I visited a start-up that has grown out of an amputee clinic. They want a passive prosthetic foot with a moving ankle, no motor or battery, and want the first wearers walking on it soon. They expect to fit 20 a year. It is a premium product: cost matters less than how it walks.

**Wearer and loads**
- Wearer of 60 kg, with a proof load of 1,300 N.
- The ankle goes from 5° toe-down to 15° toe-up. It resists like a spring, reaches about 115 N m at full toe-up and gives the energy back at push-off.
- On side slopes and in turns it gives at least 8° of roll and 7° of yaw each way, and centres itself.
- Standing with full weight on the edge of the sole must not run it into a stop. The proof load there must not break it.
- They will have it tested to ISO 10328.

**Fit**
- It is worn inside a size 27 foot shell, which takes a sole 250 mm long, up to 90 mm wide at the forefoot and 60 mm at ankle and heel.
- The shoes raise the heel 10 to 15 mm above the ball of the foot.
- It takes the standard 30 mm pylon tube and has the usual pyramid alignment. The top of the tube clamp may stand 225 mm above the floor.
- Mass is at most 1.25 kg with the tube clamp.

**Use**
- Daily outdoor wear from -10 to 45 °C, with damp and grit.
- The fitter sets the neutral ankle angle in steps of 1° or finer.
- The clinic's workshop must be able to change whatever wears, with hand tools and a small press.

**Design reasoning**

## What a step asks of the ankle

The hardest case is late stance: 15° toe-up with 115 N m. That stores about 15 J (half of 115 N m × 0.26 rad), which must come back at push-off. The second case is the edge of the sole, about 40 mm off centre. The wearer's 590 N gives 24 N m of roll there, and the proof load of 1,300 N gives 52 N m. Roll and yaw therefore need their own spring and a strong stop.

## Where the 15 J goes

One choice is a steel coil behind the ankle. On a 50 mm arm it carries about 2,300 N over 13 mm. That takes wire of about 6.5 mm on a 30 mm coil, some 140 g before its guides, and the foot still needs blades for heel and toe.

I let a blade be the spring instead. A flat carbon fork, bolted at the forefoot, reaches back under the ankle. A tendon links its rear end to an arm on the shank. The fork weighs 65 g and is part of the foot's structure.

The tendon's arm about the ankle is 52 mm at neutral and 47 mm at full toe-up, so 115 N m needs 2,450 N. The fork is 7.6 mm thick and first touches the blade above it 116 mm ahead of the tendon. There 2,450 N × 116 mm acts on about 40 mm of net width, which gives 740 MPa, or 0.83% strain. The contact moves back as the fork rises, which should ease this to about 0.76%. The same 0.83% in steel would mean 1,700 MPa, so the fork is carbon-epoxy. Bending gives about 10 mm of the 13 mm stroke, and the other blades give the rest.

## Three blades, clamped in one place

The sole is the heel and toe spring. A 6.9 mm upper blade carries the ankle. All three are clamped together only at the forefoot, by two M8 bolts, so each can bend behind them. The nuts have sleeves that locate the sole and low domed heads that spare the shell.

The blades need moulds and an autoclave, which 20 feet a year cannot justify in-house. The sole comes from a maker of prosthetic feet. A composites moulder makes the other two to drawing.

## A ball for the ankle, and who resists roll

A cross pin gives pitch only. A ball gives all three motions about one centre, 88 mm above the underside of the forefoot.

The fork's twist could be the roll spring, with the tendon held square at both ends. Then 24 N m would bend the tendon's M10 thread to about 360 MPa each way, several times what a thread stands in fatigue. So both tendon ends ride on spherical bearings. The thread sees pull and push only: 2,450 N over 60 mm² is 40 MPa.

Roll and yaw are sprung inside the ankle frame. A hardened stainless keel, 4 mm thick, hangs under the ball between two TPU bumpers. It swings freely in pitch from 10° toe-down to 22° toe-up. Each bumper is 28 × 6 mm in section and 18 mm long. With an estimated modulus of 50 MPa it gives 470 N/mm, so 24 N m rolls the ankle about 7°. Near 9.5° the keel meets the wall of its slot in an aluminium housing. Bronze shoes keep the keel from rubbing on the bumpers.

## The socket

The ball is 27 mm nominal. Tendon and proof load together press it down with about 3,750 N. The acetal cup offers some 310 mm² beside the keel's slot, which gives 12 MPa. The housing backs the cup all over, because plastic this thin would creep if it bridged a gap.

An acetal lip ring closes over the ball's equator, so the foot can hang from it in swing. A soft O-ring presses it down with an estimated 170 N and takes up wear. Its lip wipes the ball, and a 3 mm hole drains the frame.

Ball and stem are one piece of 7075-T6, hard anodised and lapped. Roll of 52 N m puts 92 MPa in the 18 mm stem. The neck clears the lip to 24.5°, and full pitch with full roll needs 17.6°.

## From ankle to pylon

The tube connector clamps the stem with one M5 screw. A tang on the stem's end carries yaw and sets the keel fore and aft. The connector's arm forms the fork for the upper tendon pin, and its top takes a bought four-hole pyramid. A bought clamp for the 30 mm tube sits on that. Both are titanium parts of the P5 class.

## How the pieces are made

At 20 a year no tooling for metal or plastic parts pays back. Frame, housing, flange, connector and spring holder are milled from 7075-T6, with inside corners rounded for the cutter. Ball stud, links, nuts, upper pin, lip ring and small washers are turned; links and nuts are 42CrMo4. The cup is bored and milled, and the keel is milled, hardened and ground. The bumpers are milled from sheet, which holds their preload. The shoes are laser-cut and bent. Tendon bearings, screws and dowels are bought. There are no cables or hoses.

## Putting it together and keeping it going

1. Cup and housing go on the ball. The keel goes in through their slots, and is bonded and pinned.
2. Bumpers and shoes go into the frame, then the ball joint, lip ring, O-ring and flange, all from above.
3. The upper blade is bolted to the frame from below, before the fork hides those screws.
4. Tendon, spring holder and fork form one unit. It joins the upper blade and sole at the two forefoot bolts.
5. Tube connector, upper pin, pyramid and tube clamp follow.

With the upper pin out, the fitter turns the upper link. Half a turn is 0.5 mm on a 52 mm arm, or about 0.55°. Taking off the connector and flange opens the socket without touching the blades. Every screw gets removable thread lock.

## Check against the brief

- **Sole and width:** met. It is 250 mm long, about 79 mm wide at the forefoot (limit 90) and 54 mm at ankle and heel (limit 60).
- **Heel rise:** met, 13.5 mm against 10 to 15 mm.
- **Height:** 201 mm above the sole's underside, against 225 mm from the floor. That leaves 24 mm for the soles of shell and shoe, which have to be measured before this counts as met.
- **Mass:** met by estimate, about 1.13 kg against 1.25 kg. It misses my own aim of 1.0 kg.
- **Pitch travel:** the joint has room, 10° toe-down and 22° toe-up against 5° and 15°. Whether the blades yield that far is not shown. Toe-down has to be worked out first, because the fork then bears on the sole.
- **115 N m and energy return:** to be tested on real blades.
- **Roll and yaw:** met one at a time, 9.3° and about 8.5°. They share one slot, so together each ends near 5°. Whether a turn on a side slope needs more is a question for the start-up; it would take a wider slot. Self-centring against the socket's friction is to be tested.
- **Weight on the sole's edge:** about 7° against a stop near 9.5°, to be tested. It rests on the bumper's modulus, which changes with cold and heat. If the keel touches at 45 °C, the bumpers need a harder grade.
- **Proof load, centred and on the edge:** to be tested. On the edge I estimate 330 MPa in the keel.
- **ISO 10328:** to be tested. These sums do not show its proof, ultimate and fatigue loads, and the fork's strain is the first doubt. Its fatigue life must be worked out before release.
- **Outdoor wear, -10 to 45 °C:** to be tested. The ankle has no boot and relies on the lip, grease and drain.
- **Neutral angle:** met, 0.55° a step.
- **Tube and pyramid:** met with standard parts.
- **Workshop repair:** met, with two limits. The bonded keel holds cup and housing on the ball, so all four are changed as a set. The fork and the upper blade are drilled together, so they are changed as a pair.
- **Cost:** not costed.
- **First wearers soon:** open. I have no delivery time for the blades and no test date yet.

The forefoot nuts stand 3 mm proud of their seats, so the foot must be worn in its shell.

design.py (build123d, millimetres) builds the pieces and their assembly, and ends with product, the parts list, where each made piece names the folder of its shop programs. Its other words: bodies: what moves as one, the first standing still; joins: how the copies of a body hold; joints: a tree, each at 0 in the pose drawn; holds_by: the pair that keeps a setting, or hand, or load; stops: copies that meet at the end of a range; loops: pins that close a linkage; followers: pushed along until they touch; springs: their two ends; order: each copy with the way it comes from, and how far; show: about six seconds of the product at work; stands: false if it is held, hung or bolted down; mounted: what a wall, door or bench holds; flexes: a piece that bends as the hinge; part_of: the larger machine; carries: the load of its use; yearly: how many are made in a year; spec: the ratings, loads, sizes and flows of such a product; turn: leaves its place by turning; tolerances: datums, sizes and fits that matter, by piece. Part 1 of 2:

FILE: design.py
"""Passive ankle-foot prosthesis, size 27: three leaf springs, a spherical ankle and a tendon link."""
from math import atan2, cos, degrees, radians, sin, sqrt, tan

from build123d import *


# Axes: x points to the toe, the ankle centre stands over the origin
ankle_z = 88
hinge_x, hinge_z = -43, 42.5  # upper tendon pin, from the ankle centre
metatarsal_x, metatarsal_z = 71.5, 13  # where the bolts leave the middle blade's underside
blade_slope = 12
heel_pin_x, heel_pin_z = -140, 6  # lower tendon pin, along the middle blade and above its underside
flex_x = -24  # the fork bends along its length, and is taken to turn about this line
pitch_range, roll_range, yaw_range = [-5, 15], [-9.3, 9.3], [-8.5, 8.5]
proof_load = 1300  # N: 220% of a 60 kg wearer
ankle_torque, tendon_pull = 115, 2450  # N m and N at full toe-up, where the tendon's arm has shrunk from 52 to 47
keel_push = 3000  # N on bumper and stop together, with the proof load on the sole's edge (52 N m of roll)

# Threads and screws
PITCH = {3: 0.5, 4: 0.7, 5: 0.8, 6: 1, 8: 1.25, 10: 1}
TAP_DRILL = {3: 2.5, 4: 3.3, 5: 4.2, 6: 5, 8: 6.8, 10: 9}
CLEARANCE = {4: 4.5, 5: 5.5, 6: 6.4, 8: 8.4}
drill_point = 140
lead_in = 0.5
edge_break = 0.3

# The blades are carbon-epoxy prepreg, autoclaved in moulds at 6 bar and 130 C, so that the plies follow each curve from end to end.
# The sole comes from a maker of prosthetic feet; a composites moulder lays up, trims and drills the other two to these sizes.
# Plies: woven 0.234 thick and 61 GPa; unidirectional, light 0.151 and heavy 0.251 thick, 112 GPa; 0 degrees runs from heel to toe.
# The 60 kg grade gives 7 N m a degree in pitch, and strains the fork by 0.76% at full toe-up. All faces are sealed with clear lacquer.
# Each blade holds its thickness within 0.3.

# Middle blade. From each face: 3 woven, 5 heavy and 10 light plies, round a core of 3 woven, all at 0 degrees; 89 GPa in bending
blade_w, blade_front, blade_corner = 54, 13, 5
middle_l, middle_t = 160, 7.6
prong_tip = blade_front - middle_l
prong_chamfer = 1.5
slot_mouth_w, slot_root_w = 26, 12
slot_root_x, slot_corner = -7.5, 4.5
metatarsal_holes = [(0, -17), (0, 17)]
metatarsal_d = 8.2  # drilled through the blades of a set together
prong_holes = [(prong_tip + 8, -20), (prong_tip + 8, 20)]

# Upper blade: flat on the middle blade, then an arc, then the straight seat of the frame
# From each face: 3 woven plies at 0 degrees and 2 at 45, round a core of 18 heavy plies at 0; 65 GPa in bending
upper_t, upper_bend_x, upper_bend_r = 6.9, -24, 250
upper_bend, upper_tail = 11, 46
frame_bolts = [(10, 0), (29, 0)]  # from the blade's rear end

# Lower blade: corners (x, z or y, radius). 3 woven plies on each face cover heavy plies at 0 degrees, dropped toward heel and toe
sole_l, heel_x = 250, -81
toe_x = heel_x + sole_l
arch_x, ball_of_foot_x = -1, 108


def bed_z(x):
    """Height of the middle blade's underside."""
    return metatarsal_z - (x - metatarsal_x) * tan(radians(blade_slope))


sole_top = [(heel_x - 3, 24), (-64, 19.5, 40), (arch_x, bed_z(arch_x), 130), (ball_of_foot_x, bed_z(ball_of_foot_x), 200), (toe_x + 3, 3.5)]
sole_bottom = [(heel_x - 3, 20), (-61, 12.5, 45), (-6, 20, 130), (100, 0, 230), (toe_x + 3, 0)]
sole_plan = [(heel_x, -23, 18), (12, -20, 150), (88, -41, 80), (toe_x, -37, 9), (toe_x, -24, 3), (126, -21, 5), (126, -10, 5),
             (163, -8, 6), (160, 24, 25), (104, 42, 80), (12, 20, 150), (heel_x, 23, 18)]
nut_seat_d, nut_seat_z = 20, -7.2  # moulded flats under the metatarsal nuts
nut_hole_d = 12.2  # the nuts' sleeves locate the sole

# Metatarsal bolt and nut
metatarsal_bolt_l = 25  # ISO 4762, threaded to the head and tightened to 13.7 kN
sleeve_d, sleeve_l = 12, 6.3  # it ends 0.9 short of the middle blade
nut_head_d, nut_head_h, nut_crown_d = 19, 3, 10
nut_dome, nut_rim_r = 10, 2
nut_pin_d, nut_pin_depth, nut_pin_holes = 2.5, 2, [(0, -6.2), (0, 6.2)]  # a two-pin bit holds the nut

# Ankle frame, from the ankle centre
frame_back, frame_front = -35, 34
frame_w, frame_top, frame_chamfer = 45, 1, 1
frame_chin_z, frame_keel_x, frame_corner = -22, 0.5, 2
socket_l, socket_w, socket_floor, socket_corner = 39, 37, -15, 4.5  # the flange covers this pocket
chamber_l, chamber_floor = 34, -22  # the bumpers' room, between the two ledges that carry the socket
bumper_seat_l, bumper_seat_w, bumper_seat_h, bumper_seat_corner = 32, 41, 7.5, 5  # undercut in both side walls
sump_d, sump_floor = 18, -23
drain_d, drain_x = 3, 5.5
frame_pocket_x, frame_pocket_y, frame_pocket_depth, frame_pocket_corner = (7, 35), (7.5, 18.5), 7, 4.5  # along and across the seat
frame_bolt_depths = [(13.5, 16.5), (18, 21)]  # tapped and drilled; they run out into the keel's slot and the sump
flange_thread, flange_drill = 7.5, 9.5

# Spherical ankle joint
# The ball is h8, and lapped to Ra 0.2 after its hard coat; both seats are H9, which leaves 0.02 to 0.11 of play
# Seats, keel and shoes run in silicone grease with PTFE; the cup is backed all over by its housing, and bears 12 MPa at most
seat_d, ball_play = 27, 0.06  # the ball's hard coat takes 0.04 of its play
housing_play, housing_corner = 0.06, 5  # play before coating
cup_w, cup_corner, cup_bevel = 30, 11, 7.5
cup_floor, cup_play = -13.5, 0.06
stem_d, stud_neck_r = 18, 1  # the neck clears the lip to 24.5 degrees; full pitch and full roll together need 17.6
stem_play, stem_top = 0.06, 47  # play before coating; the stem's end bears on the floor of the clamp's bore
tang_y, tang_w, tang_h = 1, 8, 4.5  # off centre on the stem's end, it carries the yaw and fits one way round
stud_pole = -13  # the ball's pole is faced off
flange_l, flange_w = 57, 39
flange_t, flange_corner = 2, 4
ring_d, ring_h, ring_chamfer = 35, 2, 1
flange_bore, lip_play = 30, 0.2
lip_d, lip_under, cup_gap = 36.8, -2.8, 0.7
o_ring_bore, o_ring_cord, o_ring_room = 30, 3, 2.2  # 50 Shore A: it presses the lip ring on the ball with some 170 N and follows 0.7 of wear
flange_screws = [(x, y) for x in (-23.5, 23.5) for y in (-9.5, 0, 9.5)]

# Roll and yaw: a keel under the ball swings freely in pitch, from 10 degrees toe-down to 22 toe-up, between two bumpers
# They give about 3 N m a degree in roll and 0.5 to 1 in yaw, and are squeezed 20% when the keel meets the wall of its slot.
keel_t, keel_r, keel_chamfer = 4, 22, 0.8
keel_rim = (-38, 50)  # degrees from plumb
keel_ears = ((-15, -13.5), (17.5, -10.5))
tongue_x, tongue_top = (-7.5, 8.5), 2.5  # off centre, so that the pin goes in only with the keel the right way round
keel_shoulder, keel_shoulder_r = -12, 2.6
keel_play, mortise_room, mortise_corner = 0.08, 1, 1.6  # epoxy fills the play, since a press fit would swell the lapped ball
keel_pin_d, keel_pin_l, keel_pin_z = 3, 20, -1.5
keel_pin_mouth_d, keel_hole_d = 4.2, 3.5
stop_slot_w, cup_slot_w, slot_top, slot_top_r = 9.1, 9.6, -6.5, 1  # before coating
bumper_l, bumper_t, bumper_preload = 28, 6, 0.5
bumper_head_l, bumper_head_w, bumper_neck_r = 31.6, 4, 2.6
shoe_t, shoe_h, shoe_leg = 1, 6.2, 6
shoe_bend_r, shoe_tip_r, shoe_grip = 2, 2.5, 0.4

# Tendon: both eyes ride on balls, so it is only pulled and pushed, and its thread sees 40 MPa each way at most
pin_d, pin_l = 8, 24  # lower pin: ISO 2338 h8 in stainless A1, a push fit in H7 bores
upper_pin_l, upper_pin_play, pin_knock_out_d = 28, 0.01, 5  # the upper pin stops on a shoulder in the far cheek
pin_groove_d, pin_groove_w = 6.4, 2.65
pin_screw_y, pin_screw_l, dog_d, dog_l = 11.5, 6, 2, 1.5  # ISO 4028 set screw, its dog point in the groove
bearing_d, bearing_w, bearing_ball_d = 16, 5, 13  # GE 8 C to ISO 12240-1
bearing_press = 0.02
eye_d, eye_w, eye_blend = 21, 8, 8
eye_flat, eye_run_out = 10, 6
fork_gap, eye_play = 14, 0.1
washer_d, washer_t = 19, 1.5  # an eye tilts 8 degrees at the stops, and has room for 9.5
washer_spigot_d, washer_spigot = 16.2, 1.4  # pressed into the eye, the spigots keep the washers on and the bearing in
washer_bore, washer_mouth_d, washer_lip = 14.2, 12, 0.5
thrust_bore, thrust_d, thrust_collar_d, thrust_collar_t = 8.1, 10, 12.8, 0.2
thrust_l = (fork_gap - eye_w - eye_play) / 2
upper_link_d, upper_link_l = 15, 48
link_thread, link_thread_depth, link_drill_depth = 10, 22, 31  # M10 x 1, locked with 30 N m
witness_d, witness_holes = 2.5, (18.5, 43)
lower_link_d, lower_link_shoulder, lower_link_neck = 13, 22.5, 26
lower_link_thread, lower_link_l = 29, 53
spanner_flats = 11
lock_nut_t = 5

# Tube connector, from the ankle centre
platform_w, platform_top = 51, 52
platform_t, platform_chamfer = 7.5, 3.5
platform_under = platform_top - platform_t
arm_w, arm_end, arm_under = 32, -53, 33
arm_chamfer, arm_root = 3, 4.5
fork_root, fork_corner = -30, 4.5
boss_back, boss_front = -12.5, 10
boss_under, boss_chamfer = 24, 1.5
lug_w, lug_root, lug_chamfer = 16, 4.5, 4
level_slit, clamp_slit = 3, 1.5
clamp_x, clamp_z = 19.5, 33
clamp_head_d, clamp_head_depth = 9.5, 4
tang_slot_l, tang_slot_depth, tang_slot_corner, tang_play = 24, 5.5, 3.5, 0.1  # play before coating
adapter_screws = [(x, y) for x in (-18, 18) for y in (-18, 18)]  # prosthetic four-hole pattern: M6 on a square of 36
adapter_thread, adapter_drill = 11, 13

# Spring holder, from the lower tendon pin
holder_back, holder_front = -11.5, 15
holder_under, holder_top = -13, 9
holder_wall, holder_ledge_front = 4, 7.5
holder_chamfer, holder_chin, holder_back_chamfer = 4, 3, 0.6
holder_boss_w, holder_boss_corner = 25, 2.5
holder_boss_root, holder_seat_corner = 4.5, 3
holder_pocket_front, holder_floor, holder_pocket_corner = 12, 1.5, 3.2

# Pyramid adapter and shank connector, from the platform's top
adapter_t, adapter_scallop, adapter_scallop_r = 5, 2, 40
dome_r, dome_z = 25, -9  # dome and pyramid of the modular prosthetic system
pyramid_w, pyramid_top, pyramid_h = 16.5, 25, 8
pyramid_flank, pyramid_chamfer = 12, 2
grip_z, grip_screw_l = 21.3, 12
tube_d, tube_floor, receiver_top = 30, 32, 61  # takes the standard pylon tube of 30
receiver_outside = [(16.5, 10.5), (20.5, 21.5, 10), (20.5, 26, 6), (17, 33, 14), (17.5, receiver_top - 2), (16, receiver_top)]
receiver_lobe_r, receiver_facet_r, receiver_room_r = 21.5, 17.8, 13.5
tube_clamp_y, tube_clamp_z, tube_clamp_d = -19, 51, 10
tube_clamp_from, tube_clamp_to = -13, 11
tube_clamp_round, tube_clamp_blend = 4, 2.5
tube_slit, tube_slit_z, tube_slit_end_d = 1.4, 35.5, 3
plain_washer_t = 1.6

# Places
ANKLE = Pos(0, 0, ankle_z)
PLATFORM = ANKLE * Pos(0, 0, platform_top)
UPPER_PIN = ANKLE * Pos(hinge_x, 0, hinge_z)
BLADES = Pos(metatarsal_x, 0, metatarsal_z) * Rot(0, blade_slope, 0)
UPPER_BLADE = BLADES * Pos(0, 0, middle_t)
TAIL = Pos(upper_bend_x, 0, upper_bend_r) * Rot(0, upper_bend, 0) * Pos(-upper_tail, 0, upper_t - upper_bend_r)  # top rear edge of the upper blade
SEAT = ANKLE.inverse() * UPPER_BLADE * TAIL  # the same edge, from the ankle centre
LOWER_PIN = BLADES * Pos(heel_pin_x, 0, heel_pin_z)
tendon = UPPER_PIN.position - LOWER_PIN.position
LEAN = Rot(0, degrees(atan2(tendon.X, tendon.Z)), 0)
UPPER_EYE, LOWER_EYE = UPPER_PIN * LEAN, Pos(LOWER_PIN.position) * LEAN
ACROSS = Rot(90, 0, 0)  # turns z to -y
grip_x = pyramid_w / 2 - (pyramid_top - grip_z) * tan(radians(pyramid_flank))
GRIPS = [Rot(0, 0, turn) * Pos(grip_x, 0, grip_z) * Rot(0, 90 + pyramid_flank, 0) for turn in (0, 90, 180, 270)]  # square to the pyramid's flanks
UP, DOWN = (Align.CENTER, Align.CENTER, Align.MIN), (Align.CENTER, Align.CENTER, Align.MAX)


def outline(corners, plane=Plane.XY):
    """A sketch through corners (x, y) or (x, y, radius)."""
    with BuildSketch() as sketch:
        Polygon(*[corner[:2] for corner in corners], align=None)
        for x, y, radius in (corner for corner in corners if len(corner) == 3):
            fillet(sketch.vertices().sort_by_distance((x, y, 0))[0], radius)
    return plane * sketch.sketch


def both_sides(corners):
    """The corners of one side, followed by their mirror images."""
    return corners + [(x, -y, *radius) for x, y, *radius in reversed(corners)]


def both_ends(corners):
    """The same, mirrored from front to back."""
    return corners + [(-x, *rest) for x, *rest in reversed(corners)]


def cut_square(width, corner):
    """The corners of a chamfered square."""
    half = width / 2
    return both_sides([(half, half - corner), (half - corner, half), (corner - half, half), (-half, half - corner)])


def oblong(length, width, corner, x=0, y=0):
    """The corners of a rounded rectangle about that point."""
    return [(x + along * length / 2, y + across * width / 2, corner) for along, across in ((1, 1), (-1, 1), (-1, -1), (1, -1))]


def hexagon(across):
    """The corners of a hexagon of that width across flats."""
    return [(across / sqrt(3) * cos(radians(turn)), across / sqrt(3) * sin(radians(turn))) for turn in range(0, 360, 60)]


def tapped_hole(size, thread, drilled, place):
    """Takes a blind tapped hole out of the part that is being built; the hole runs down from its place."""
    core = TAP_DRILL[size] / 2
    tip = drilled + core / tan(radians(drill_point / 2))
    section = [(0, 0), (size / 2, 0), (size / 2, -thread), (core, -thread), (core, -drilled), (0, -tip)]
    revolve(place * outline(section, Plane.XZ), Axis(place), mode=Mode.SUBTRACT)


def circles(part, diameter):
    """The round edges of that diameter."""
    return part.edges().filter_by(GeomType.CIRCLE).filter_by(lambda edge: abs(2 * edge.radius - diameter) < 1e-3)


# Foot group

def make_lower_blade():
    """The sole: heel spring, arch, and a forefoot with a notch beside the big toe."""
    with BuildPart() as blade:
        extrude(outline(sole_bottom + sole_top[::-1], Plane.XZ), blade_w, both=True)
        extrude(outline(sole_plan), ankle_z, both=True, mode=Mode.INTERSECT)
        with Locations(BLADES), Locations(*metatarsal_holes):
            Hole(nut_hole_d / 2)
        with Locations(BLADES * Pos(0, 0, nut_seat_z)), Locations(*metatarsal_holes):
            Cylinder(nut_seat_d / 2, middle_t, align=DOWN, mode=Mode.SUBTRACT)
    return blade.part


nut_rim_z = (nut_head_d - nut_crown_d) / 2 * tan(radians(nut_dome)) - nut_head_h


def make_metatarsal_nut():
    """A sleeve nut whose low domed head has no corner to cut the foot's shell."""
    with BuildPart() as nut:
        revolve(outline([(0, 0), (0, -nut_head_h), (nut_crown_d / 2, -nut_head_h), (nut_head_d / 2, nut_rim_z, nut_rim_r), (nut_head_d / 2, 0)], Plane.XZ), Axis.Z)
        Cylinder(sleeve_d / 2, sleeve_l, align=UP)
        chamfer(circles(nut, sleeve_d).sort_by(Axis.Z)[-1], lead_in)
        Hole(8 / 2)
        chamfer(circles(nut, 8).sort_by(Axis.Z)[-1], edge_break)
        with Locations((0, 0, -nut_head_h)), Locations(*nut_pin_holes):
            Cylinder(nut_pin_d / 2, nut_pin_depth, align=UP, mode=Mode.SUBTRACT)
    return nut.part


middle_plan = both_sides([(blade_front, blade_w / 2, blade_corner), (prong_tip + prong_chamfer, blade_w / 2), (prong_tip, blade_w / 2 - prong_chamfer),
                          (prong_tip, slot_mouth_w / 2 + prong_chamfer), (prong_tip + prong_chamfer, slot_mouth_w / 2),
                          (heel_pin_x + holder_front, slot_mouth_w / 2), (slot_root_x, slot_root_w / 2, slot_corner)])


def make_middle_blade():
    """The ankle's main spring: a flat fork."""
    with BuildPart() as blade:
        extrude(outline(middle_plan), middle_t, dir=(0, 0, 1))
        with Locations(*metatarsal_holes):
            Hole(metatarsal_d / 2)
        with Locations(*prong_holes):
            Hole(CLEARANCE[6] / 2)
    return blade.part


def upper_face(height):
    """The side line of the upper blade at that height over its underside, from the tail to the front."""
    radius, end = upper_bend_r - height, (TAIL * Pos(0, 0, height - upper_t)).position
    return [(end.X, end.Z), (upper_bend_x - radius * tan(radians(upper_bend / 2)), height, radius), (blade_front, height)]


upper_side = upper_face(0) + upper_face(upper_t)[::-1]


def make_upper_blade():
    """The curved spring that carries the ankle frame."""
    with BuildPart() as blade:
        extrude(outline(upper_side, Plane.XZ), blade_w / 2, both=True)
        fillet(blade.edges().filter_by(Axis.Z), blade_corner)
        with Locations(*metatarsal_holes):
            Hole(metatarsal_d / 2)
        with Locations(TAIL), Locations(*frame_bolts):
            Hole(CLEARANCE[8] / 2)
    return blade.part


# Ankle group

def seat_z(x):
    """Height of the frame's sloping seat."""
    return SEAT.position.Z - (x - SEAT.position.X) * tan(radians(blade_slope + upper_bend))


frame_side = [(frame_back, frame_top), (frame_back, seat_z(frame_back)), (frame_keel_x, seat_z(frame_keel_x)), (frame_front, frame_chin_z), (frame_front, frame_top)]
frame_plan = both_sides([(frame_front, frame_w / 2, frame_corner), (frame_back, frame_w / 2, frame_corner)])
chin_slope = degrees(atan2(frame_chin_z - seat_z(frame_keel_x), frame_front - frame_keel_x))
DRAIN = Pos(drain_x, 0, sump_floor) * Rot(0, -chin_slope, 0)  # from the sump, square to the front slope
socket_plan, chamber_plan = oblong(socket_l, socket_w, socket_corner), oblong(chamber_l, socket_w, socket_corner)
chamber_h = socket_floor - chamber_floor
bumper_seat_plan = oblong(bumper_seat_l, bumper_seat_w, bumper_seat_corner)


def frame_pocket(side):
    """A lightening pocket beside the frame bolts; the upper blade covers it."""
    (back, front), (inner, outer) = frame_pocket_x, frame_pocket_y
    return [(x, side * y, frame_pocket_corner) for x, y in ((back, inner), (front, inner), (front, outer), (back, outer))]


def make_ankle_frame():
    """The block that holds the ankle's socket level on the upper blade."""
    with BuildPart() as frame:
        extrude(outline(frame_side, Plane.XZ), frame_w / 2, both=True)
        extrude(outline(frame_plan), ankle_z, both=True, mode=Mode.INTERSECT)
        chamfer(frame.faces().sort_by(Axis.Z)[-1].edges(), frame_chamfer)
        extrude(outline(socket_plan, Plane.XY.offset(socket_floor)), frame_top - socket_floor, mode=Mode.SUBTRACT)
        chamfer(frame.faces().sort_by(Axis.Z)[-1].inner_wires()[0].edges(), edge_break)
        extrude(outline(chamber_plan, Plane.XY.offset(chamber_floor)), socket_floor - chamber_floor, mode=Mode.SUBTRACT)
        extrude(outline(bumper_seat_plan, Plane.XY.offset(chamber_floor)), bumper_seat_h, mode=Mode.SUBTRACT)
        with Locations((0, 0, sump_floor)):
            Cylinder(sump_d / 2, chamber_floor - sump_floor, align=UP, mode=Mode.SUBTRACT)
        with Locations(DRAIN * Pos(0, 0, drain_d)):
            Cylinder(drain_d / 2, frame_w, align=DOWN, mode=Mode.SUBTRACT)
        for side in (-1, 1):
            extrude(outline(frame_pocket(side), Plane(SEAT)), frame_pocket_depth, both=True, mode=Mode.SUBTRACT)
        for x, y in flange_screws:
            tapped_hole(4, flange_thread, flange_drill, Pos(x, y, frame_top))
        for (x, y), depths in zip(frame_bolts, frame_bolt_depths):
            tapped_hole(8, *depths, SEAT * Pos(x, y) * Rot(180, 0, 0))
    return frame.part


cup_top = lip_under - cup_gap
housing_plan = oblong(socket_l - housing_play, socket_w - housing_play, housing_corner)


def cup_plan(play=0):
    return oblong(cup_w - play, cup_w - play, cup_corner - play / 2)


def cup_outside(play=0):
    """A bevelled square, which can't turn in its bed."""
    with BuildPart(mode=Mode.PRIVATE) as outside:
        extrude(outline(cup_plan(play), Plane.XY.offset(cup_floor)), cup_top - cup_floor)
        chamfer(outside.edges().group_by(Axis.Z)[0], cup_bevel - play / 2)
    return outside.part


def keel_slot(width):
    """Takes the keel's way out of the underside of the part that is being built."""
    section = [(-width / 2, chamber_floor), (width / 2, chamber_floor), (width / 2, slot_top, slot_top_r), (-width / 2, slot_top, slot_top_r)]
    extrude(outline(section, Plane.YZ), socket_l, both=True, mode=Mode.SUBTRACT)


def make_socket_housing():
    """It carries the cup over the bumpers, and the walls of its slot stop the keel in roll and yaw"""
    with BuildPart() as housing:
        extrude(outline(housing_plan, Plane.XY.offset(socket_floor)), cup_top - socket_floor)
        chamfer(housing.edges().group_by(Axis.Z)[0], edge_break)
        add(cup_outside(), mode=Mode.SUBTRACT)
        keel_slot(stop_slot_w)
    return housing.part


def make_socket_cup():
    """The greased lower half of the socket, which takes the wearer's weight"""
    with BuildPart() as cup:
        add(cup_outside(cup_play))
        Sphere(seat_d / 2, mode=Mode.SUBTRACT)
        keel_slot(cup_slot_w)
    return cup.part


flange_plan = both_sides([(flange_l / 2, flange_w / 2, flange_corner), (-flange_l / 2, flange_w / 2, flange_corner)])
ring_top = frame_top + flange_t + ring_h
lip_shoulder = frame_top - o_ring_room


def make_lip_ring():
    """The upper half of the socket: sprung down on the ball, it takes up play and wear, and its lip wipes off the dirt."""
    with BuildPart() as ring:
        with Locations((0, 0, lip_under)):
            Cylinder(lip_d / 2, lip_shoulder - lip_under, align=UP)
            Cylinder((flange_bore - lip_play) / 2, ring_top - lip_under, align=UP)
        chamfer(circles(ring, lip_d).sort_by(Axis.Z)[0], lead_in)
        Sphere(seat_d / 2, mode=Mode.SUBTRACT)
        Cylinder(seat_d / 2, -lip_under, align=DOWN, mode=Mode.SUBTRACT)
    return ring.part


def make_socket_flange():
    """It shuts the socket, squeezes the O-ring, and hoops the lip ring so that the ball can't spread it."""
    with BuildPart() as flange:
        extrude(outline(flange_plan, Plane.XY.offset(frame_top)), flange_t, dir=(0, 0, 1))
        with Locations((0, 0, frame_top)):
            Cylinder(ring_d / 2, ring_top - frame_top, align=UP)
        chamfer(circles(flange, ring_d).sort_by(Axis.Z)[-1], ring_chamfer)
        Hole(flange_bore / 2)
        chamfer(circles(flange, flange_bore).sort_by(Axis.Z)[0], edge_break)
        with Locations(*flange_screws):
            Hole(CLEARANCE[4] / 2)
    return flange.part


mortise_plan = oblong(tongue_x[1] - tongue_x[0] + 2 * mortise_room, keel_t + keel_play, mortise_corner, x=sum(tongue_x) / 2)
KEEL_PIN = Pos(0, 0, keel_pin_z) * ACROSS


def make_ball_stud():
    """The ankle's ball and its stem, with a tang for the tube connector and a mortise for the keel."""
    with BuildPart() as stud:
        Sphere((seat_d - ball_play) / 2)
        Cylinder((stem_d - stem_play) / 2, stem_top + tang_h, align=UP)
        chamfer(stud.faces().sort_by(Axis.Z)[-1].edges(), 2 * lead_in)
        fillet(circles(stud, stem_d - stem_play).sort_by(Axis.Z)[0], stud_neck_r)
        split(bisect_by=Plane.XY.offset(stud_pole))
        with Locations(*[(0, tang_y + side * (tang_w + stem_d) / 2, stem_top) for side in (-1, 1)]):
            Box(stem_d, stem_d, tang_h, align=UP, mode=Mode.SUBTRACT)
        chamfer(stud.faces().sort_by(Axis.Z)[-1].edges().filter_by(Axis.X), lead_in)
        extrude(outline(mortise_plan, Plane.XY.offset(tongue_top)), -seat_d, mode=Mode.SUBTRACT)
        with Locations(KEEL_PIN * Pos(0, 0, (seat_d - ball_play) / 2)):
            CounterSinkHole(keel_pin_d / 2, keel_pin_mouth_d / 2, counter_sink_angle=90)
    return stud.part


rim_ends = [(keel_r * sin(radians(angle)), -keel_r * cos(radians(angle))) for angle in keel_rim]
keel_top = [rim_ends[1], keel_ears[1], (tongue_x[1], keel_shoulder, keel_shoulder_r), (tongue_x[1], tongue_top),
            (tongue_x[0], tongue_top), (tongue_x[0], keel_shoulder, keel_shoulder_r), keel_ears[0], rim_ends[0]]


def make_keel():
    """A hardened blade, bonded and pinned into the ball, that takes roll and yaw down to the bumpers and the stops"""
    with BuildPart() as keel:
        with BuildSketch(Plane.XZ):
            with BuildLine():
                ThreePointArc(rim_ends[0], (0, -keel_r), rim_ends[1])
                Line(*rim_ends)
            make_face()
        extrude(amount=keel_t / 2, both=True)
        extrude(outline(keel_top, Plane.XZ), keel_t / 2, both=True)
        chamfer(keel.faces().filter_by(Plane.XZ).edges(), keel_chamfer)
        with Locations(KEEL_PIN):
            Hole(keel_hole_d / 2)
    return keel.part


bumper_face = keel_t / 2 + shoe_t
bumper_head = [(bumper_head_l / 2, bumper_face, shoe_bend_r), (bumper_head_l / 2, bumper_face + bumper_head_w),
               (bumper_l / 2, bumper_face + bumper_head_w + (bumper_head_l - bumper_l) / 2, bumper_neck_r)]


def make_bumper():
    """Polyurethane of 95 Shore A, at its free length: it stands in the frame's undercut and presses its shoe on the keel"""
    with BuildPart() as bumper:
        extrude(outline(both_ends([*bumper_head, (bumper_l / 2, frame_w)])), bumper_t)
        extrude(outline(bumper_seat_plan, Plane((0, bumper_preload, 0))), bumper_t, mode=Mode.INTERSECT)
    return bumper.part


shoe_inside = bumper_head_l - shoe_grip


def make_bumper_shoe():
    """A bronze clip over the bumper's head: the keel slides on it in pitch, and the chamber's end walls take the drag"""
    with BuildPart() as shoe:
        Box(shoe_inside + 2 * shoe_t, shoe_h, shoe_leg, align=UP)
        fillet(shoe.edges().filter_by(Axis.Y).group_by(Axis.Z)[0], shoe_bend_r + shoe_t)
        fillet(shoe.edges().filter_by(Axis.X).group_by(Axis.Z)[-1], shoe_tip_r)
        extrude(outline(oblong(shoe_inside, 2 * shoe_leg, shoe_bend_r, y=shoe_t + shoe_leg), Plane.XZ), shoe_h, both=True, mode=Mode.SUBTRACT)
    return shoe.part


platform_plan = cut_square(platform_w, platform_chamfer)
platform_top_plan = both_sides(platform_plan[:4] + [(-platform_w / 2, arm_w / 2, arm_root), (arm_end + arm_chamfer, arm_w / 2)])
arm_side = [(0, platform_top), (arm_end + arm_chamfer, platform_top), (arm_end, platform_top - arm_chamfer), (arm_end, arm_under + arm_chamfer),
            (arm_end + arm_chamfer, arm_under), (0, arm_under)]
boss_plan = both_sides([(platform_w / 2, lug_w / 2), (boss_front, lug_w / 2, lug_root), (boss_front, arm_w / 2 - boss_chamfer), (boss_front - boss_chamfer, arm_w / 2),
                        (boss_back + boss_chamfer, arm_w / 2), (boss_back, arm_w / 2 - boss_chamfer)])
fork_plan = both_sides([(fork_root, fork_gap / 2, fork_corner), (arm_end, fork_gap / 2)])
tang_slot = oblong(tang_slot_l, tang_w + tang_play, tang_slot_corner, y=tang_y)


def make_tube_connector():
    """Platform for the pyramid, fork for the tendon, and a pinch clamp for the ankle's stem."""
    with BuildPart() as connector:
        extrude(outline(boss_plan, Plane.XY.offset(boss_under)), platform_under - boss_under, dir=(0, 0, 1))
        chamfer(connector.edges().group_by(Axis.Z)[0].sort_by(Axis.X)[-1], lug_chamfer)
        extrude(outline(platform_top_plan, Plane.XY.offset(platform_under)), platform_t, dir=(0, 0, 1))
        extrude(outline(arm_side, Plane.XZ), arm_w / 2, both=True)
        extrude(outline(fork_plan), platform_top, dir=(0, 0, 1), mode=Mode.SUBTRACT)
        top_edges = connector.faces().sort_by(Axis.Z)[-1].edges()
        chamfer(top_edges.filter_by_position(Axis.X, arm_end + arm_chamfer + 1, platform_w), edge_break)
        # A lead-in under the fork finds the thrust washers as it comes down on them
        fork_edges = connector.edges().filter_by_position(Axis.Z, arm_under - lead_in, arm_under + lead_in).filter_by_position(Axis.X, arm_end, fork_root + 1)
        chamfer(fork_edges.filter_by_position(Axis.Y, -fork_gap / 2 - 1, fork_gap / 2 + 1), lead_in)
        # Stem seat and pin bore
        Cylinder(stem_d / 2, stem_top, align=UP, mode=Mode.SUBTRACT)
        extrude(outline(tang_slot, Plane.XY.offset(platform_top)), -tang_slot_depth, mode=Mode.SUBTRACT)
        chamfer(circles(connector, stem_d).sort_by(Axis.Z)[0], lead_in)
        with Locations(Pos(hinge_x, upper_pin_l / 2, hinge_z) * ACROSS):
            Cylinder(pin_d / 2, arm_w, align=UP, mode=Mode.SUBTRACT)
            Hole(pin_knock_out_d / 2)
        chamfer(circles(connector, pin_d).sort_by(Axis.Y)[0], edge_break)
        # Two slits free the jaws, and the clamp screw draws them shut
        with Locations((0, 0, platform_under)):
            Box(platform_w, platform_w, level_slit, align=(Align.MIN, Align.CENTER, Align.MAX), mode=Mode.SUBTRACT)
            Box(platform_w, clamp_slit, platform_under, align=(Align.MIN, Align.CENTER, Align.MAX), mode=Mode.SUBTRACT)
        with Locations(Pos(clamp_x, -lug_w / 2, clamp_z) * ACROSS):
            CounterBoreHole(CLEARANCE[5] / 2, clamp_head_d / 2, clamp_head_depth, lug_w / 2)
            Hole(5 / 2)
        # The rear pair of adapter holes runs on into the arm's flanks
        for x, y in adapter_screws:
            tapped_hole(6, adapter_thread, adapter_drill, Pos(x, y, platform_top))
        with Locations((hinge_x, pin_screw_y, hinge_z)):
            Cylinder(3 / 2, platform_top - hinge_z, align=UP, mode=Mode.SUBTRACT)
    return connector.part


def make_pyramid_adapter():
    """Standard four-hole male pyramid on its dome."""
    neck_w = pyramid_w - 2 * pyramid_h * tan(radians(pyramid_flank))
    neck = outline(cut_square(neck_w, pyramid_chamfer / 2), Plane.XY.offset(pyramid_top - pyramid_h))
    with BuildPart() as adapter:
        extrude(outline(platform_plan), adapter_t, dir=(0, 0, 1))
        chamfer(adapter.edges().group_by(Axis.Z)[0], lead_in)
        with Locations((0, 0, adapter_t - adapter_scallop + adapter_scallop_r)):
            for turn in ((90, 0, 0), (0, 90, 0)):
                Cylinder(adapter_scallop_r, platform_w, rotation=turn, mode=Mode.SUBTRACT)
        with Locations((0, 0, dome_z)):
            Sphere(dome_r, rotation=(0, 0, 45))
        split(bisect_by=Plane.XY)
        loft([neck, outline(cut_square(pyramid_w, pyramid_chamfer), Plane.XY.offset(pyramid_top))], ruled=True)
        extrude(neck, pyramid_h, dir=(0, 0, -1))
        with Locations((0, 0, adapter_t)), Locations(*adapter_screws):
            CounterSinkHole(CLEARANCE[6] / 2, 2.24 * 6 / 2, counter_sink_angle=90)
    return adapter.part


def make_shank_connector():
    """Standard tube clamp adapter: it rides on the dome, and four set screws grip the pyramid."""
    inside = [(tube_d / 2, receiver_top), (tube_d / 2, tube_floor), (receiver_room_r, tube_floor), (receiver_room_r, receiver_outside[0][1])]
    screw = Pos(tube_clamp_to, tube_clamp_y, tube_clamp_z) * Rot(0, 90, 0)
    with BuildPart() as lug:
        with Locations(screw):
            Cylinder(tube_clamp_d / 2, tube_clamp_to - tube_clamp_from, align=DOWN)
            Box(tube_clamp_d, tube_clamp_d, tube_clamp_to - tube_clamp_from, align=(Align.CENTER, Align.MIN, Align.MAX))
        fillet(lug.faces().sort_by(Axis.X)[0].edges().sort_by(Axis.Y)[:-1], tube_clamp_round)
    with BuildPart() as receiver:
        revolve(outline(receiver_outside + inside, Plane.XZ), Axis.Z)
        with BuildSketch():  # four facets leave a lobe at each set screw
            with BuildLine():
                for turn in range(0, 360, 90):
                    ThreePointArc(*[Vector(r, 0).rotate(Axis.Z, turn + a) for r, a in ((receiver_lobe_r, 0), (receiver_facet_r, 45), (receiver_lobe_r, 90))])
            make_face()
        extrude(amount=receiver_top, mode=Mode.INTERSECT)
        with Locations((0, 0, dome_z)):
            Sphere(dome_r, mode=Mode.SUBTRACT)
        add(lug.part)
        fillet(receiver.edges(Select.NEW).filter_by(lambda edge: Vector(edge.center().X, edge.center().Y).length > tube_d / 2 + 1), tube_clamp_blend)
        with Locations(screw):
            Cylinder(clamp_head_d / 2, tube_clamp_d, align=UP, mode=Mode.SUBTRACT)
            Cylinder(CLEARANCE[5] / 2, tube_clamp_to, align=DOWN, mode=Mode.SUBTRACT)
            Hole(5 / 2)
        with Locations((0, 0, tube_floor)):
            Cylinder(tube_d / 2, receiver_top, align=UP, mode=Mode.SUBTRACT)
        with Locations(Pos(0, 0, tube_slit_z) * ACROSS):
            Box(tube_slit, tube_d, tube_d, align=(Align.CENTER, Align.MIN, Align.MIN), mode=Mode.SUBTRACT)
            Cylinder(tube_slit_end_d / 2, tube_d, align=UP, mode=Mode.SUBTRACT)
        with Locations(*GRIPS):
            Cylinder(8 / 2, tube_d, align=UP, mode=Mode.SUBTRACT)
            with Locations((0, 0, grip_screw_l - 1)):
                Cone(8 / 2, 8, 8 / 2, align=UP, mode=Mode.SUBTRACT)
    return receiver.part


# Tendon group

def eye_flank(side, way):
    """What is milled off one side of a link's eye; way is the direction of the shank along z."""
    return [(side * eye_w / 2, -way * eye_d), (side * eye_w / 2, way * (eye_flat + eye_run_out), eye_run_out),
            (side * eye_d, way * (eye_flat + eye_run_out)), (side * eye_d, -way * eye_d)]


def bearing_seat():
    """Half section of an eye's bore: a press seat with a lead-in on each side."""
    seat = (bearing_d - bearing_press) / 2
    return outline(both_sides([(seat, eye_w / 2 - edge_break), (seat + edge_break, eye_w / 2), (0, eye_w / 2)]))


def make_upper_link():
    """Female rod end."""
    with BuildPart() as link:
        Sphere(eye_d / 2)
        Cylinder(upper_link_d / 2, upper_link_l, align=DOWN)
        fillet(circles(link, upper_link_d).sort_by(Axis.Z)[-1], eye_blend)
        chamfer(link.faces().sort_by(Axis.Z)[0].edges(), lead_in)
        for side in (-1, 1):
            extrude(outline(eye_flank(side, -1), Plane.YZ), eye_d, both=True, mode=Mode.SUBTRACT)
        revolve(bearing_seat(), Axis.Y, mode=Mode.SUBTRACT)
        tapped_hole(link_thread, link_thread_depth, link_drill_depth, Pos(0, 0, -upper_link_l) * Rot(180, 0, 0))
        with Locations(*[Pos(0, 0, -drop) * Rot(0, -90, 0) for drop in witness_holes]):
            Cylinder(witness_d / 2, upper_link_d, align=UP, mode=Mode.SUBTRACT)
    return link.part


def make_lower_link():
    """Male rod end: with the upper pin out, each half turn of its thread shifts the ankle's neutral angle by half a degree."""
    with BuildPart() as link:
        Sphere(eye_d / 2)
        Cylinder(lower_link_d / 2, lower_link_shoulder, align=UP)
        fillet(circles(link, lower_link_d).sort_by(Axis.Z)[0], eye_blend)
        with Locations((0, 0, lower_link_shoulder)):
            Cone(lower_link_d / 2, link_thread / 2, lower_link_neck - lower_link_shoulder, align=UP)
        Cylinder(link_thread / 2, lower_link_l, align=UP)
        chamfer(link.faces().sort_by(Axis.Z)[-1].edges(), PITCH[link_thread])
        for side in (-1, 1):
            extrude(outline(eye_flank(side, 1), Plane.YZ), eye_d, both=True, mode=Mode.SUBTRACT)
        Box(2 * eye_d, spanner_flats, 3 * lower_link_l, mode=Mode.INTERSECT)
        revolve(bearing_seat(), Axis.Y, mode=Mode.SUBTRACT)
    return link.part


holder_rear = [(-blade_w / 2, holder_under), (blade_w / 2, holder_under), (blade_w / 2, holder_top - holder_chamfer), (blade_w / 2 - holder_chamfer, holder_top),
               (holder_chamfer - blade_w / 2, holder_top), (-blade_w / 2, holder_top - holder_chamfer)]
holder_plan = both_sides([(holder_front, holder_boss_w / 2, holder_boss_corner), (holder_ledge_front, holder_boss_w / 2, holder_boss_root),
                          (holder_ledge_front, blade_w / 2), (holder_back, blade_w / 2)])
holder_pocket = both_sides([(holder_pocket_front, fork_gap / 2, holder_pocket_corner), (holder_back, fork_gap / 2)])
holder_chin_cut = [(holder_front - holder_chin, holder_under), (holder_front, holder_under), (holder_front, holder_under + holder_chin)]
holder_bolts = [(x - heel_pin_x, y) for x, y in prong_holes]


def prong_seat(side):
    """The step in which one prong lies, between the back wall and the boss."""
    wall, boss, past = holder_back + holder_wall, side * holder_boss_w / 2, side * (blade_w / 2 + holder_wall)
    return [(wall, past), (wall, boss, holder_seat_corner), (holder_front + holder_wall, boss), (holder_front + holder_wall, past)]


def make_spring_holder():
    """It bridges the prongs from below and houses the lower eye; the prongs shut its pin in."""
    with BuildPart() as rear:
        extrude(outline(holder_rear, Plane.YZ.offset(holder_back)), blade_w, dir=(1, 0, 0))
        chamfer(rear.edges().group_by(Axis.X)[0], holder_back_chamfer)
    with BuildPart() as holder:
        extrude(outline(holder_plan, Plane.XY.offset(holder_under)), holder_top - holder_under, dir=(0, 0, 1))
        for side in (-1, 1):
            extrude(outline(prong_seat(side), Plane.XY.offset(-heel_pin_z)), eye_d, dir=(0, 0, 1), mode=Mode.SUBTRACT)
        extrude(outline(holder_pocket, Plane.XY.offset(holder_under + holder_floor)), eye_d, dir=(0, 0, 1), mode=Mode.SUBTRACT)
        chamfer(holder.edges().group_by(Axis.Z)[-1] + holder.edges().group_by(Axis.Z)[0], lead_in)
        add(rear.part, mode=Mode.INTERSECT)
        extrude(outline(holder_chin_cut, Plane.XZ), blade_w, both=True, mode=Mode.SUBTRACT)
        with Locations(ACROSS):
            Hole(pin_d / 2)
        chamfer(circles(holder, pin_d).sort_by(Axis.Y)[0], edge_break)
        with Locations(*holder_bolts):
            Hole(6 / 2)
    return holder.part


washer_mouth_z = washer_t - washer_lip
washer_inside = [(washer_bore / 2, -washer_spigot), (washer_bore / 2, washer_mouth_z - (washer_bore - washer_mouth_d) / 2), (washer_mouth_d / 2, washer_mouth_z)]


def make_hinge_washer():
    """Polyurethane, clear of the cheek in all ranges: it shields the bearing, keeps the thrust washer captive and buffers the tendon's idle spin."""
    with BuildPart() as washer:
        Cylinder(washer_d / 2, washer_t, align=UP)
        chamfer(circles(washer, washer_d).sort_by(Axis.Z)[-1], lead_in)
        Cylinder(washer_spigot_d / 2, washer_spigot, align=DOWN)
        chamfer(circles(washer, washer_spigot_d).sort_by(Axis.Z)[0], edge_break)
        Hole(washer_mouth_d / 2)
        revolve(outline([(washer_mouth_d / 2, -washer_spigot), *washer_inside], Plane.XZ), Axis.Z, mode=Mode.SUBTRACT)
    return washer.part


thrust_outside = [(thrust_d / 2, thrust_l), (thrust_d / 2, thrust_collar_t + (thrust_collar_d - thrust_d) / 2), (thrust_collar_d / 2, thrust_collar_t), (thrust_collar_d / 2, 0)]


def make_thrust_washer():
    """It stands still on the pin between the bearing's ball and the cheek, and takes the side push of the leaning tendon"""
    with BuildPart() as washer:
        revolve(outline([(0, 0), (0, thrust_l), *thrust_outside], Plane.XZ), Axis.Z)
        Hole(thrust_bore / 2)
    return washer.part


def make_upper_pin():
    """Grooved at both ends, so that the set screw locks it either way round."""
    with BuildPart() as pin:
        Cylinder((pin_d - upper_pin_play) / 2, upper_pin_l)
        chamfer(circles(pin, pin_d - upper_pin_play), lead_in)
        with Locations((0, 0, -pin_screw_y), (0, 0, pin_screw_y)):
            Cylinder(pin_d, pin_groove_w, mode=Mode.SUBTRACT)
            Cylinder(pin_groove_d / 2, pin_groove_w)
    return pin.part


def make_bearing_ring():
    """Outer ring of a rod end's spherical plain bearing."""
    with BuildPart() as ring:
        Cylinder(bearing_d / 2, bearing_w)
        chamfer(circles(ring, bearing_d), edge_break)
        Sphere(bearing_ball_d / 2 + 0.02, mode=Mode.SUBTRACT)
    return ring.part


def make_bearing_ball():
    """Its inner ring, which sits on the hinge pin."""
    with BuildPart() as ball:
        Sphere(bearing_ball_d / 2)
        Cylinder(bearing_ball_d, eye_w, mode=Mode.INTERSECT)
        Hole(pin_d / 2)
    return ball.part


# Standard parts

def key_socket(across, top, depth):
    """Takes a hexagon socket out of the part that is being built."""
    extrude(outline(hexagon(across), Plane.XY.offset(top)), depth, dir=(0, 0, -1), mode=Mode.SUBTRACT)


def make_screw(size, length, head, key, key_depth):
    """A socket screw; head is its half section from the shank up."""
    point, top = PITCH[size] / 2, head[-1][1]
    with BuildPart() as screw:
        revolve(outline([(0, -length), (size / 2 - point, -length), (size / 2, point - length), *head, (0, top)], Plane.XZ), Axis.Z)
        key_socket(key, top, key_depth)
    return screw.part


def make_cap_screw(size, length):
    head, key = {4: (7, 3), 5: (8.5, 4), 8: (13, 6)}[size]
    return make_screw(size, length, [(size / 2, 0), (head / 2, 0), (head / 2, 0.9 * size), (head / 2 - 0.1 * size, size)], key, 0.55 * size)


def make_button_screw(size, length):
    head, high, key = 1.75 * size, 0.55 * size, {6: 4, 8: 5}[size]
    return make_screw(size, length, [(size / 2, 0), (head / 2, 0), (head / 2, 0.15 * high), (0.4 * head, 0.8 * high, 0.7 * size), (0.23 * head, high)], key, 0.6 * high)


def make_countersunk_screw(size, length):
    return make_screw(size, length, [(size / 2, -0.62 * size), (1.12 * size, 0)], 4, 0.4 * size)


def make_set_screw(size, length):
    return make_screw(size, length, [(size / 2, 0)], size / 2, 0.39 * length)


def make_pin_set_screw():
    with BuildPart() as screw:
        Cylinder(3 / 2, pin_screw_l - dog_l, align=DOWN)
        Cylinder(dog_d / 2, pin_screw_l, align=DOWN)
        key_socket(3 / 2, 0, pin_screw_l / 3)
    return screw.part


def make_o_ring():
    with BuildPart() as ring:
        Torus((o_ring_bore + o_ring_cord) / 2, o_ring_cord / 2)
    return ring.part


def make_thin_nut(size, across, high):
    corner, bevel = across / sqrt(3), 0.2 * high
    with BuildPart() as nut:
        with BuildSketch():
            RegularPolygon(corner, 6, rotation=30)
        extrude(amount=high)
        revolve(outline([(size / 2, 0), (across / 2 - 0.1, 0), (corner + 0.1, bevel), (corner + 0.1, high - bevel), (across / 2 - 0.1, high), (size / 2, high)], Plane.XZ),
                Axis.Z, mode=Mode.INTERSECT)
    return nut.part


def make_washer(bore, outside, thick):
    with BuildPart() as washer:
        Cylinder(outside / 2, thick, align=UP)
        Hole(bore / 2)
    return washer.part


def make_dowel(size, length):
    with BuildPart() as pin:
        Cylinder(size / 2, length, align=UP)
        chamfer(circles(pin, size), size / 10)
    return pin.part

if __name__ == "__main__":
    OVER = Rot(180, 0, 0)
    stack = middle_t + upper_t
    washer, prong_washer = make_washer(8.4, 16, plain_washer_t), make_washer(6.4, 14, plain_washer_t)
    hinge_washer, thrust_washer = make_hinge_washer(), make_thrust_washer()
    eye_faces = [Rot(turn, 0, 0) * Pos(0, 0, eye_w / 2) for turn in (90, -90)]
    metatarsal_bolt, metatarsal_nut = make_cap_screw(8, metatarsal_bolt_l), make_metatarsal_nut()
    frame_bolt, holder_bolt = make_button_screw(8, 20), make_button_screw(6, 16)
    flange_screw, adapter_screw = make_cap_screw(4, 8), make_countersunk_screw(6, 12)
    grip_screw = make_set_screw(8, grip_screw_l)
    bearing_ring, bearing_ball = make_bearing_ring(), make_bearing_ball()
    bumper, bumper_shoe = make_bumper(), make_bumper_shoe()
    bumper_places = [ANKLE * Pos(0, 0, chamber_floor) * Rot(0, 0, turn) for turn in (180, 0)]
    assembly = Compound(children=[
        Location() * make_lower_blade(),  # Lower blade-1
        BLADES * make_middle_blade(),  # Middle blade-1
        UPPER_BLADE * make_upper_blade(),  # Upper blade-1
        *[BLADES * Pos(x, y, stack + plain_washer_t) * metatarsal_bolt for x, y in metatarsal_holes],  # Metatarsal bolt
        *[BLADES * Pos(x, y, stack) * washer for x, y in metatarsal_holes],  # Washer
        *[BLADES * Pos(x, y, nut_seat_z) * metatarsal_nut for x, y in metatarsal_holes],  # Metatarsal nut
        ANKLE * make_ankle_frame(),  # Ankle frame-1
        *[ANKLE * SEAT * Pos(x, y, -upper_t) * OVER * washer for x, y in frame_bolts],  # Washer
        *[ANKLE * SEAT * Pos(x, y, -upper_t - plain_washer_t) * OVER * frame_bolt for x, y in frame_bolts],  # Frame bolt
        *[place * bumper for place in bumper_places],  # Bumper
        *[place * Pos(0, keel_t / 2, chamber_h / 2) * Rot(-90, 0, 0) * bumper_shoe for place in bumper_places],  # Bumper shoe
        ANKLE * make_socket_housing(),  # Socket housing-1
        ANKLE * make_socket_cup(),  # Socket cup-1
        ANKLE * make_ball_stud(),  # Ball stud-1
        ANKLE * make_keel(),  # Keel-1
        ANKLE * KEEL_PIN * Pos(0, 0, -keel_pin_l / 2) * make_dowel(keel_pin_d, keel_pin_l),  # Keel pin-1
        ANKLE * make_lip_ring(),  # Lip ring-1
        ANKLE * Pos(0, 0, frame_top - o_ring_room / 2) * make_o_ring(),  # Socket O-ring-1
        ANKLE * make_socket_flange(),  # Socket flange-1
        *[ANKLE * Pos(x, y, frame_top + flange_t) * flange_screw for x, y in flange_screws],  # Flange screw
        ANKLE * make_tube_connector(),  # Tube connector-1
        ANKLE * Pos(clamp_x, clamp_head_depth - lug_w / 2, clamp_z) * ACROSS * make_cap_screw(5, 12),  # Stem clamp screw-1
        PLATFORM * make_pyramid_adapter(),  # Pyramid adapter-1
        *[PLATFORM * Pos(x, y, adapter_t) * adapter_screw for x, y in adapter_screws],  # Adapter screw
        PLATFORM * make_shank_connector(),  # Shank connector-1
        *[PLATFORM * grip * Pos(0, 0, grip_screw_l) * grip_screw for grip in GRIPS],  # Alignment screw
        PLATFORM * Pos(tube_clamp_to, tube_clamp_y, tube_clamp_z) * Rot(0, 90, 0) * make_cap_screw(5, 20),  # Tube clamp screw-1
        UPPER_EYE * make_upper_link(),  # Upper link-1
        UPPER_EYE * Pos(0, 0, -upper_link_l) * OVER * make_thin_nut(link_thread, 16, lock_nut_t),  # Lock nut-1
        LOWER_EYE * make_lower_link(),  # Lower link-1
        *[eye * ACROSS * bearing_ring for eye in (UPPER_EYE, LOWER_EYE)],  # Rod end bearing ring
        *[pin * ACROSS * bearing_ball for pin in (UPPER_PIN, LOWER_PIN)],  # Rod end bearing ball
        *[eye * face * hinge_washer for eye in (UPPER_EYE, LOWER_EYE) for face in eye_faces],  # Hinge washer
        *[pin * face * thrust_washer for pin in (UPPER_PIN, LOWER_PIN) for face in eye_faces],  # Thrust washer
        UPPER_PIN * ACROSS * make_upper_pin(),  # Upper pin-1
        UPPER_PIN * Pos(0, pin_screw_y, pin_groove_d / 2 + pin_screw_l) * make_pin_set_screw(),  # Pin set screw-1
        LOWER_PIN * ACROSS * Pos(0, 0, -pin_l / 2) * make_dowel(pin_d, pin_l),  # Hinge pin-1
        LOWER_PIN * make_spring_holder(),  # Spring holder-1
        *[BLADES * Pos(x, y, middle_t) * prong_washer for x, y in prong_holes],  # Prong washer
        *[BLADES * Pos(x, y, middle_t + plain_washer_t) * holder_bolt for x, y in prong_holes],  # Holder bolt
    ])


def copies(name, *numbers):
    return [f"{name}-{number}" for number in numbers]


def put(names, way, travel=40):
    return {"put": [names] if isinstance(names, str) else names, "from": tuple(way), "travel": travel}


def thread(size, place, start, end, male=False):
    return {"male": male, "d": size, "pitch": PITCH[size], "from": (place * Pos(0, 0, start)).position, "to": (place * Pos(0, 0, end)).position}


def stance(seconds, pitch=0, roll=0, yaw=0):
    return {"move": {"ankle.tilt": pitch, "ankle.lean": roll, "ankle.turn": yaw, "blade twist": 0}, "seconds": seconds}


def in_blade(x):
    return (BLADES * Pos(x, 0, middle_t / 2)).position


def in_chamber(y):
    return (ANKLE * Pos(0, y, chamber_floor + chamber_h / 2)).position


def on_sphere(diameter, latitude):
    return [0, diameter / 2 * cos(radians(latitude)), diameter / 2 * sin(radians(latitude))]


ledge_x = (socket_l + chamber_l) / 4
cup_bevels = [[0, side * (cup_w - cup_bevel) / 2, cup_floor + cup_bevel / 2] for side in (-1, 1)]
shoe_stroke = keel_r * tan(radians(roll_range[1]))
above, near, far = Vector(0, 0, 1), Vector(0, -1, 0), Vector(0, 1, 0)
blade_forward, blade_up, seat_up, tendon_up = BLADES.x_axis.direction, BLADES.z_axis.direction, SEAT.z_axis.direction, tendon.normalized()
LAMINATE = "carbon fibre epoxy laminate"
LINK_STEEL = "alloy steel 42CrMo4"
ALUMINIUM = "aluminium 7075-T6"
STAINLESS = "stainless steel 420"
ACETAL = "acetal (POM)"
URETHANE = "TPU"
BRONZE = "phosphor bronze"
CARBON = "#222426 plastic"
SHOES = [("near shoe", near), ("far shoe", far)]

product = {
    "name": "Passive prosthetic ankle-foot with spherical ankle and tendon link",
    "yearly": 20,
    "pieces": {
        "Lower blade": {"bought": "prosthetic sole blade, size 27, 60 kg grade, moulded carbon fibre prepreg", "material": LAMINATE, "finish": CARBON, "grams": 135},
        "Middle blade": {"bought": "carbon fibre blade 160 x 54 x 7.6, 39 plies of prepreg, autoclaved and cut to drawing", "material": LAMINATE, "finish": CARBON, "grams": 65},
        "Upper blade": {"bought": "carbon fibre blade 130 x 54 x 6.9, 28 plies of prepreg, autoclaved in a mould to drawing", "material": LAMINATE, "finish": CARBON, "grams": 71},
        "Metatarsal nut": {"folder": "metatarsal_nut", "material": LINK_STEEL, "finish": "nickel", "threads": [thread(8, Location(), sleeve_l, -nut_head_h)]},
        "Ankle frame": {"folder": "ankle_frame", "material": ALUMINIUM, "finish": "aluminium"},
        "Bumper": {"folder": "bumper", "material": URETHANE, "finish": "black rubber"},
        "Bumper shoe": {"folder": "bumper_shoe", "material": BRONZE, "finish": "bronze"},
        "Keel": {"folder": "keel", "material": STAINLESS, "finish": "stainless steel"},
        "Keel pin": {"bought": "ISO2338 3x20", "finish": "stainless steel"},
        "Socket housing": {"folder": "socket_housing", "material": ALUMINIUM, "finish": "black anodised"},
        "Socket cup": {"folder": "socket_cup", "material": ACETAL, "finish": "black plastic"},
        "Lip ring": {"folder": "lip_ring", "material": ACETAL, "finish": "black plastic"},
        "Socket O-ring": {"bought": "ORING 30x3", "material": "rubber EPDM"},
        "Socket flange": {"folder": "socket_flange", "material": ALUMINIUM, "finish": "black anodised"},
        "Ball stud": {"folder": "ball_stud", "material": ALUMINIUM, "finish": "black anodised"},
        "Tube connector": {"folder": "tube_connector", "material": ALUMINIUM, "finish": "aluminium"},
        "Upper link": {"folder": "upper_link", "material": LINK_STEEL, "finish": "nickel",
                       "threads": [thread(link_thread, Location(), -upper_link_l, link_thread_depth - upper_link_l)]},
        "Lower link": {"folder": "lower_link", "material": LINK_STEEL, "finish": "nickel",
                       "threads": [thread(link_thread, Location(), lower_link_l, lower_link_thread, male=True)]},
        "Spring holder": {"folder": "spring_holder", "material": ALUMINIUM, "finish": "aluminium"},
        "Hinge washer": {"folder": "hinge_washer", "material": URETHANE, "finish": "black rubber"},
        "Thrust washer": {"folder": "thrust_washer", "material": STAINLESS, "finish": "stainless steel"},
        "Upper pin": {"folder": "upper_pin", "material": STAINLESS, "finish": "stainless steel"},
        "Pyramid adapter": {"bought": "prosthetic four-hole male pyramid adapter, titanium, ISO 10328 P5", "material": "titanium", "finish": "titanium", "grams": 80},
        "Shank connector": {"bought": "prosthetic tube clamp adapter 30 mm with pyramid receiver, titanium, ISO 10328 P5", "material": "titanium", "finish": "titanium", "grams": 80,
                            "threads": [*[thread(8, grip, receiver_room_r - grip_x, grip_screw_l - 1) for grip in GRIPS],
                                        thread(5, Pos(0, tube_clamp_y, tube_clamp_z) * Rot(0, 90, 0), -tube_slit / 2, tube_clamp_from)]},
        "Rod end bearing ring": {"bought": "spherical plain bearing GE 8 C, 8 x 16 x 8, PTFE lined", "material": "steel", "finish": "steel", "grams": 3},
        "Rod end bearing ball": {"bought": "spherical plain bearing GE 8 C, 8 x 16 x 8, PTFE lined", "material": "steel", "finish": "steel", "grams": 4},
        "Hinge pin": {"bought": "ISO2338 8x24", "finish": "stainless steel"},
        # Walking shakes every screw, so each goes in with removable thread lock
        "Pin set screw": {"bought": "dog point set screw ISO 4028 M3x6, thread lock", "material": "steel", "finish": "black zinc flake", "grams": 0.2,
                          "threads": [thread(3, Location(), 0, dog_l - pin_screw_l, male=True)]},
        "Lock nut": {"bought": "ISO4035 M10x1"},
        "Metatarsal bolt": {"bought": "ISO4762 M8x25, thread lock", "material": "steel", "finish": "black zinc flake"},
        "Washer": {"bought": "ISO7089 M8"},
        "Frame bolt": {"bought": "ISO7380 M8x20, thread lock", "material": "steel", "finish": "black zinc flake"},
        "Holder bolt": {"bought": "ISO7380 M6x16, thread lock", "material": "steel", "finish": "black zinc flake"},
        "Prong washer": {"bought": "washer BS 4320 form C M6, 6.4 x 14 x 1.6", "material": "steel", "finish": "zinc steel", "grams": 1.5},
        "Flange screw": {"bought": "ISO4762 M4x8, thread lock", "finish": "stainless steel"},
        "Stem clamp screw": {"bought": "ISO4762 M5x12, thread lock", "material": "steel", "finish": "black zinc flake"},
        "Adapter screw": {"bought": "ISO10642 M6x12, thread lock", "finish": "stainless steel"},
        "Alignment screw": {"bought": "ISO4026 M8x12, thread lock", "finish": "stainless steel"},
        "Tube clamp screw": {"bought": "ISO4762 M5x20, thread lock", "finish": "stainless steel"},
    },
    "bodies": {
        "foot": ["Lower blade-1"],
        "shank": ["Ball stud-1", "Keel-1", "Keel pin-1", "Tube connector-1", "Stem clamp screw-1", "Pyramid adapter-1", *copies("Adapter screw", 1, 2, 3, 4),
                  "Shank connector-1", *copies("Alignment screw", 1, 2, 3, 4), "Tube clamp screw-1", "Upper pin-1", "Pin set screw-1", "Rod end bearing ball-1",
                  *copies("Thrust washer", 1, 2)],
        "tendon": ["Upper link-1", "Lower link-1", "Lock nut-1", *copies("Rod end bearing ring", 1, 2), *copies("Hinge washer", 1, 2, 3, 4)],
        "fork": ["Middle blade-1"],
        "holder": ["Spring holder-1", *copies("Holder bolt", 1, 2), *copies("Prong washer", 1, 2), "Hinge pin-1", "Rod end bearing ball-2", *copies("Thrust washer", 3, 4)],
        "near shoe": ["Bumper shoe-1"],
        "far shoe": ["Bumper shoe-2"],
    },
    "joins": [["Tube connector-1", "Ball stud-1", "clamp"], ["Keel-1", "Ball stud-1", "glue"], ["Keel pin-1", "Ball stud-1", "press"],
              ["Rod end bearing ring-1", "Upper link-1", "press"], ["Rod end bearing ring-2", "Lower link-1", "press"],
              *[[washer, "Upper link-1", "press"] for washer in copies("Hinge washer", 1, 2)], *[[washer, "Lower link-1", "press"] for washer in copies("Hinge washer", 3, 4)]],
    # No drive, board or cable: the wearer's weight works the ankle, and the tendon bends the middle blade
    "joints": [
        # The blades spring the pitch. Overloaded to 22 degrees of toe-up, the fork lies on the upper blade's tail before the ball's neck meets the lip.
        # Roll and yaw share the keel's slot: at the end of one, little of the other is left.
        {"name": "ankle", "type": "ball", "on": "foot", "moves": "shank", "at": ANKLE.position, "axis": above,
         "range": {"tilt": pitch_range, "lean": roll_range, "turn": yaw_range}, "holds_by": "load"},
        {"name": "blade bend", "type": "hinge", "on": "foot", "moves": "fork", "at": in_blade(flex_x), "axis": far, "range": [-2.5, 6.5], "flexes": "Middle blade-1"},
        {"name": "blade twist", "type": "hinge", "on": "fork", "moves": "holder", "at": in_blade(heel_pin_x), "axis": blade_forward, "range": [-7, 7], "flexes": "Middle blade-1"},
        {"name": "lower hinge", "type": "ball", "on": "holder", "moves": "tendon", "at": LOWER_PIN.position, "axis": far,
         "range": {"tilt": [-7.5, 7.5], "lean": [-7.5, 7.5], "turn": [-1.5, 1.5]}},
        *[{"name": name, "type": "slide", "on": "foot", "moves": name, "at": in_chamber(way.Y * bumper_face), "axis": way, "range": [-bumper_preload, shoe_stroke]} for name, way in SHOES],
    ],
    "followers": [{"joint": name, "between": [f"Bumper shoe-{number}", "Keel-1"], "toward": -1} for number, (name, _) in enumerate(SHOES, 1)],
    "stops": [{"joint": joint, "at": end, "between": ["Keel-1", "Socket housing-1"]} for joint, ends in (("ankle.lean", roll_range), ("ankle.turn", yaw_range)) for end in ends],
    "loops": [{"name": "upper hinge", "between": ["tendon", "shank"], "type": "ball", "at": UPPER_PIN.position, "axis": far}],
    "springs": [{"copy": "Middle blade-1", "from": ["foot", in_blade(0)], "to": ["holder", in_blade(heel_pin_x)]},
                *[{"copy": f"Bumper-{number}", "from": ["foot", in_chamber(way.Y * bumper_seat_w / 2)], "to": [name, in_chamber(way.Y * bumper_face)]}
                  for number, (name, way) in enumerate(SHOES, 1)]],
    "order": [
        # In each eye the far washer goes in first, and its spigot is the bearing's shoulder
        {"group": "upper rod end", "steps": [
            {"put": ["Upper link-1"]}, put("Hinge washer-2", far), put("Thrust washer-2", near), put(["Rod end bearing ring-1", "Rod end bearing ball-1"], near),
            put("Thrust washer-1", near), put("Hinge washer-1", near)]},
        {"group": "tendon", "steps": [
            {"put": ["Lower link-1"]}, put("Hinge washer-4", far), put("Thrust washer-4", near), put(["Rod end bearing ring-2", "Rod end bearing ball-2"], near),
            put("Thrust washer-3", near), put("Hinge washer-3", near),
            put("Lock nut-1", tendon_up), put("@upper rod end", tendon_up)]},  # screwed on by half turns to the tendon's length, then locked
        {"group": "heel", "steps": [
            {"put": ["Spring holder-1"]}, put("@tendon", tendon_up), put("Hinge pin-1", near, 50),
            put("Middle blade-1", blade_up, 110), put(copies("Prong washer", 1, 2), blade_up), put(copies("Holder bolt", 1, 2), blade_up)]},
        # The keel goes in through the slots of housing and cup, and keeps both on the ball
        {"group": "ball joint", "steps": [
            {"put": ["Ball stud-1"]}, put("Socket cup-1", -above), put("Socket housing-1", -above), put("Keel-1", -above), put("Keel pin-1", near)]},
        *[{"group": name, "steps": [{"put": [f"Bumper-{number}"]}, put(f"Bumper shoe-{number}", -way)]} for number, (name, way) in enumerate(SHOES, 1)],
        {"put": ["Ankle frame-1"]}, *[{"put": [f"@{name}"], "path": [tuple(-way * bumper_face), (0, 0, 40)]} for name, way in SHOES],
        put("@ball joint", above), put("Lip ring-1", above, 60), put("Socket O-ring-1", above, 60),
        put("Socket flange-1", above, 60), put(copies("Flange screw", 1, 2, 3, 4, 5, 6), above, 60),
        put("Upper blade-1", -seat_up), put(copies("Washer", 3, 4), -seat_up), put(copies("Frame bolt", 1, 2), -seat_up),
        # Upside down in a jig that lines the blades up, fork and sole drop over the bolts and lie there until the nuts are on
        put(copies("Washer", 1, 2), blade_up), put(copies("Metatarsal bolt", 1, 2), blade_up),
        put("@heel", -blade_up, 120), put("Lower blade-1", -blade_up), put(copies("Metatarsal nut", 1, 2), -blade_up),
        put("Tube connector-1", above), put("Upper pin-1", near), put("Pin set screw-1", above), put("Stem clamp screw-1", near),
        put("Pyramid adapter-1", above), put(copies("Adapter screw", 1, 2, 3, 4), above), put("Shank connector-1", above),
        *[put(f"Alignment screw-{number}", grip.z_axis.direction) for number, grip in enumerate(GRIPS, 1)], put("Tube clamp screw-1", (1, 0, 0)),
    ],
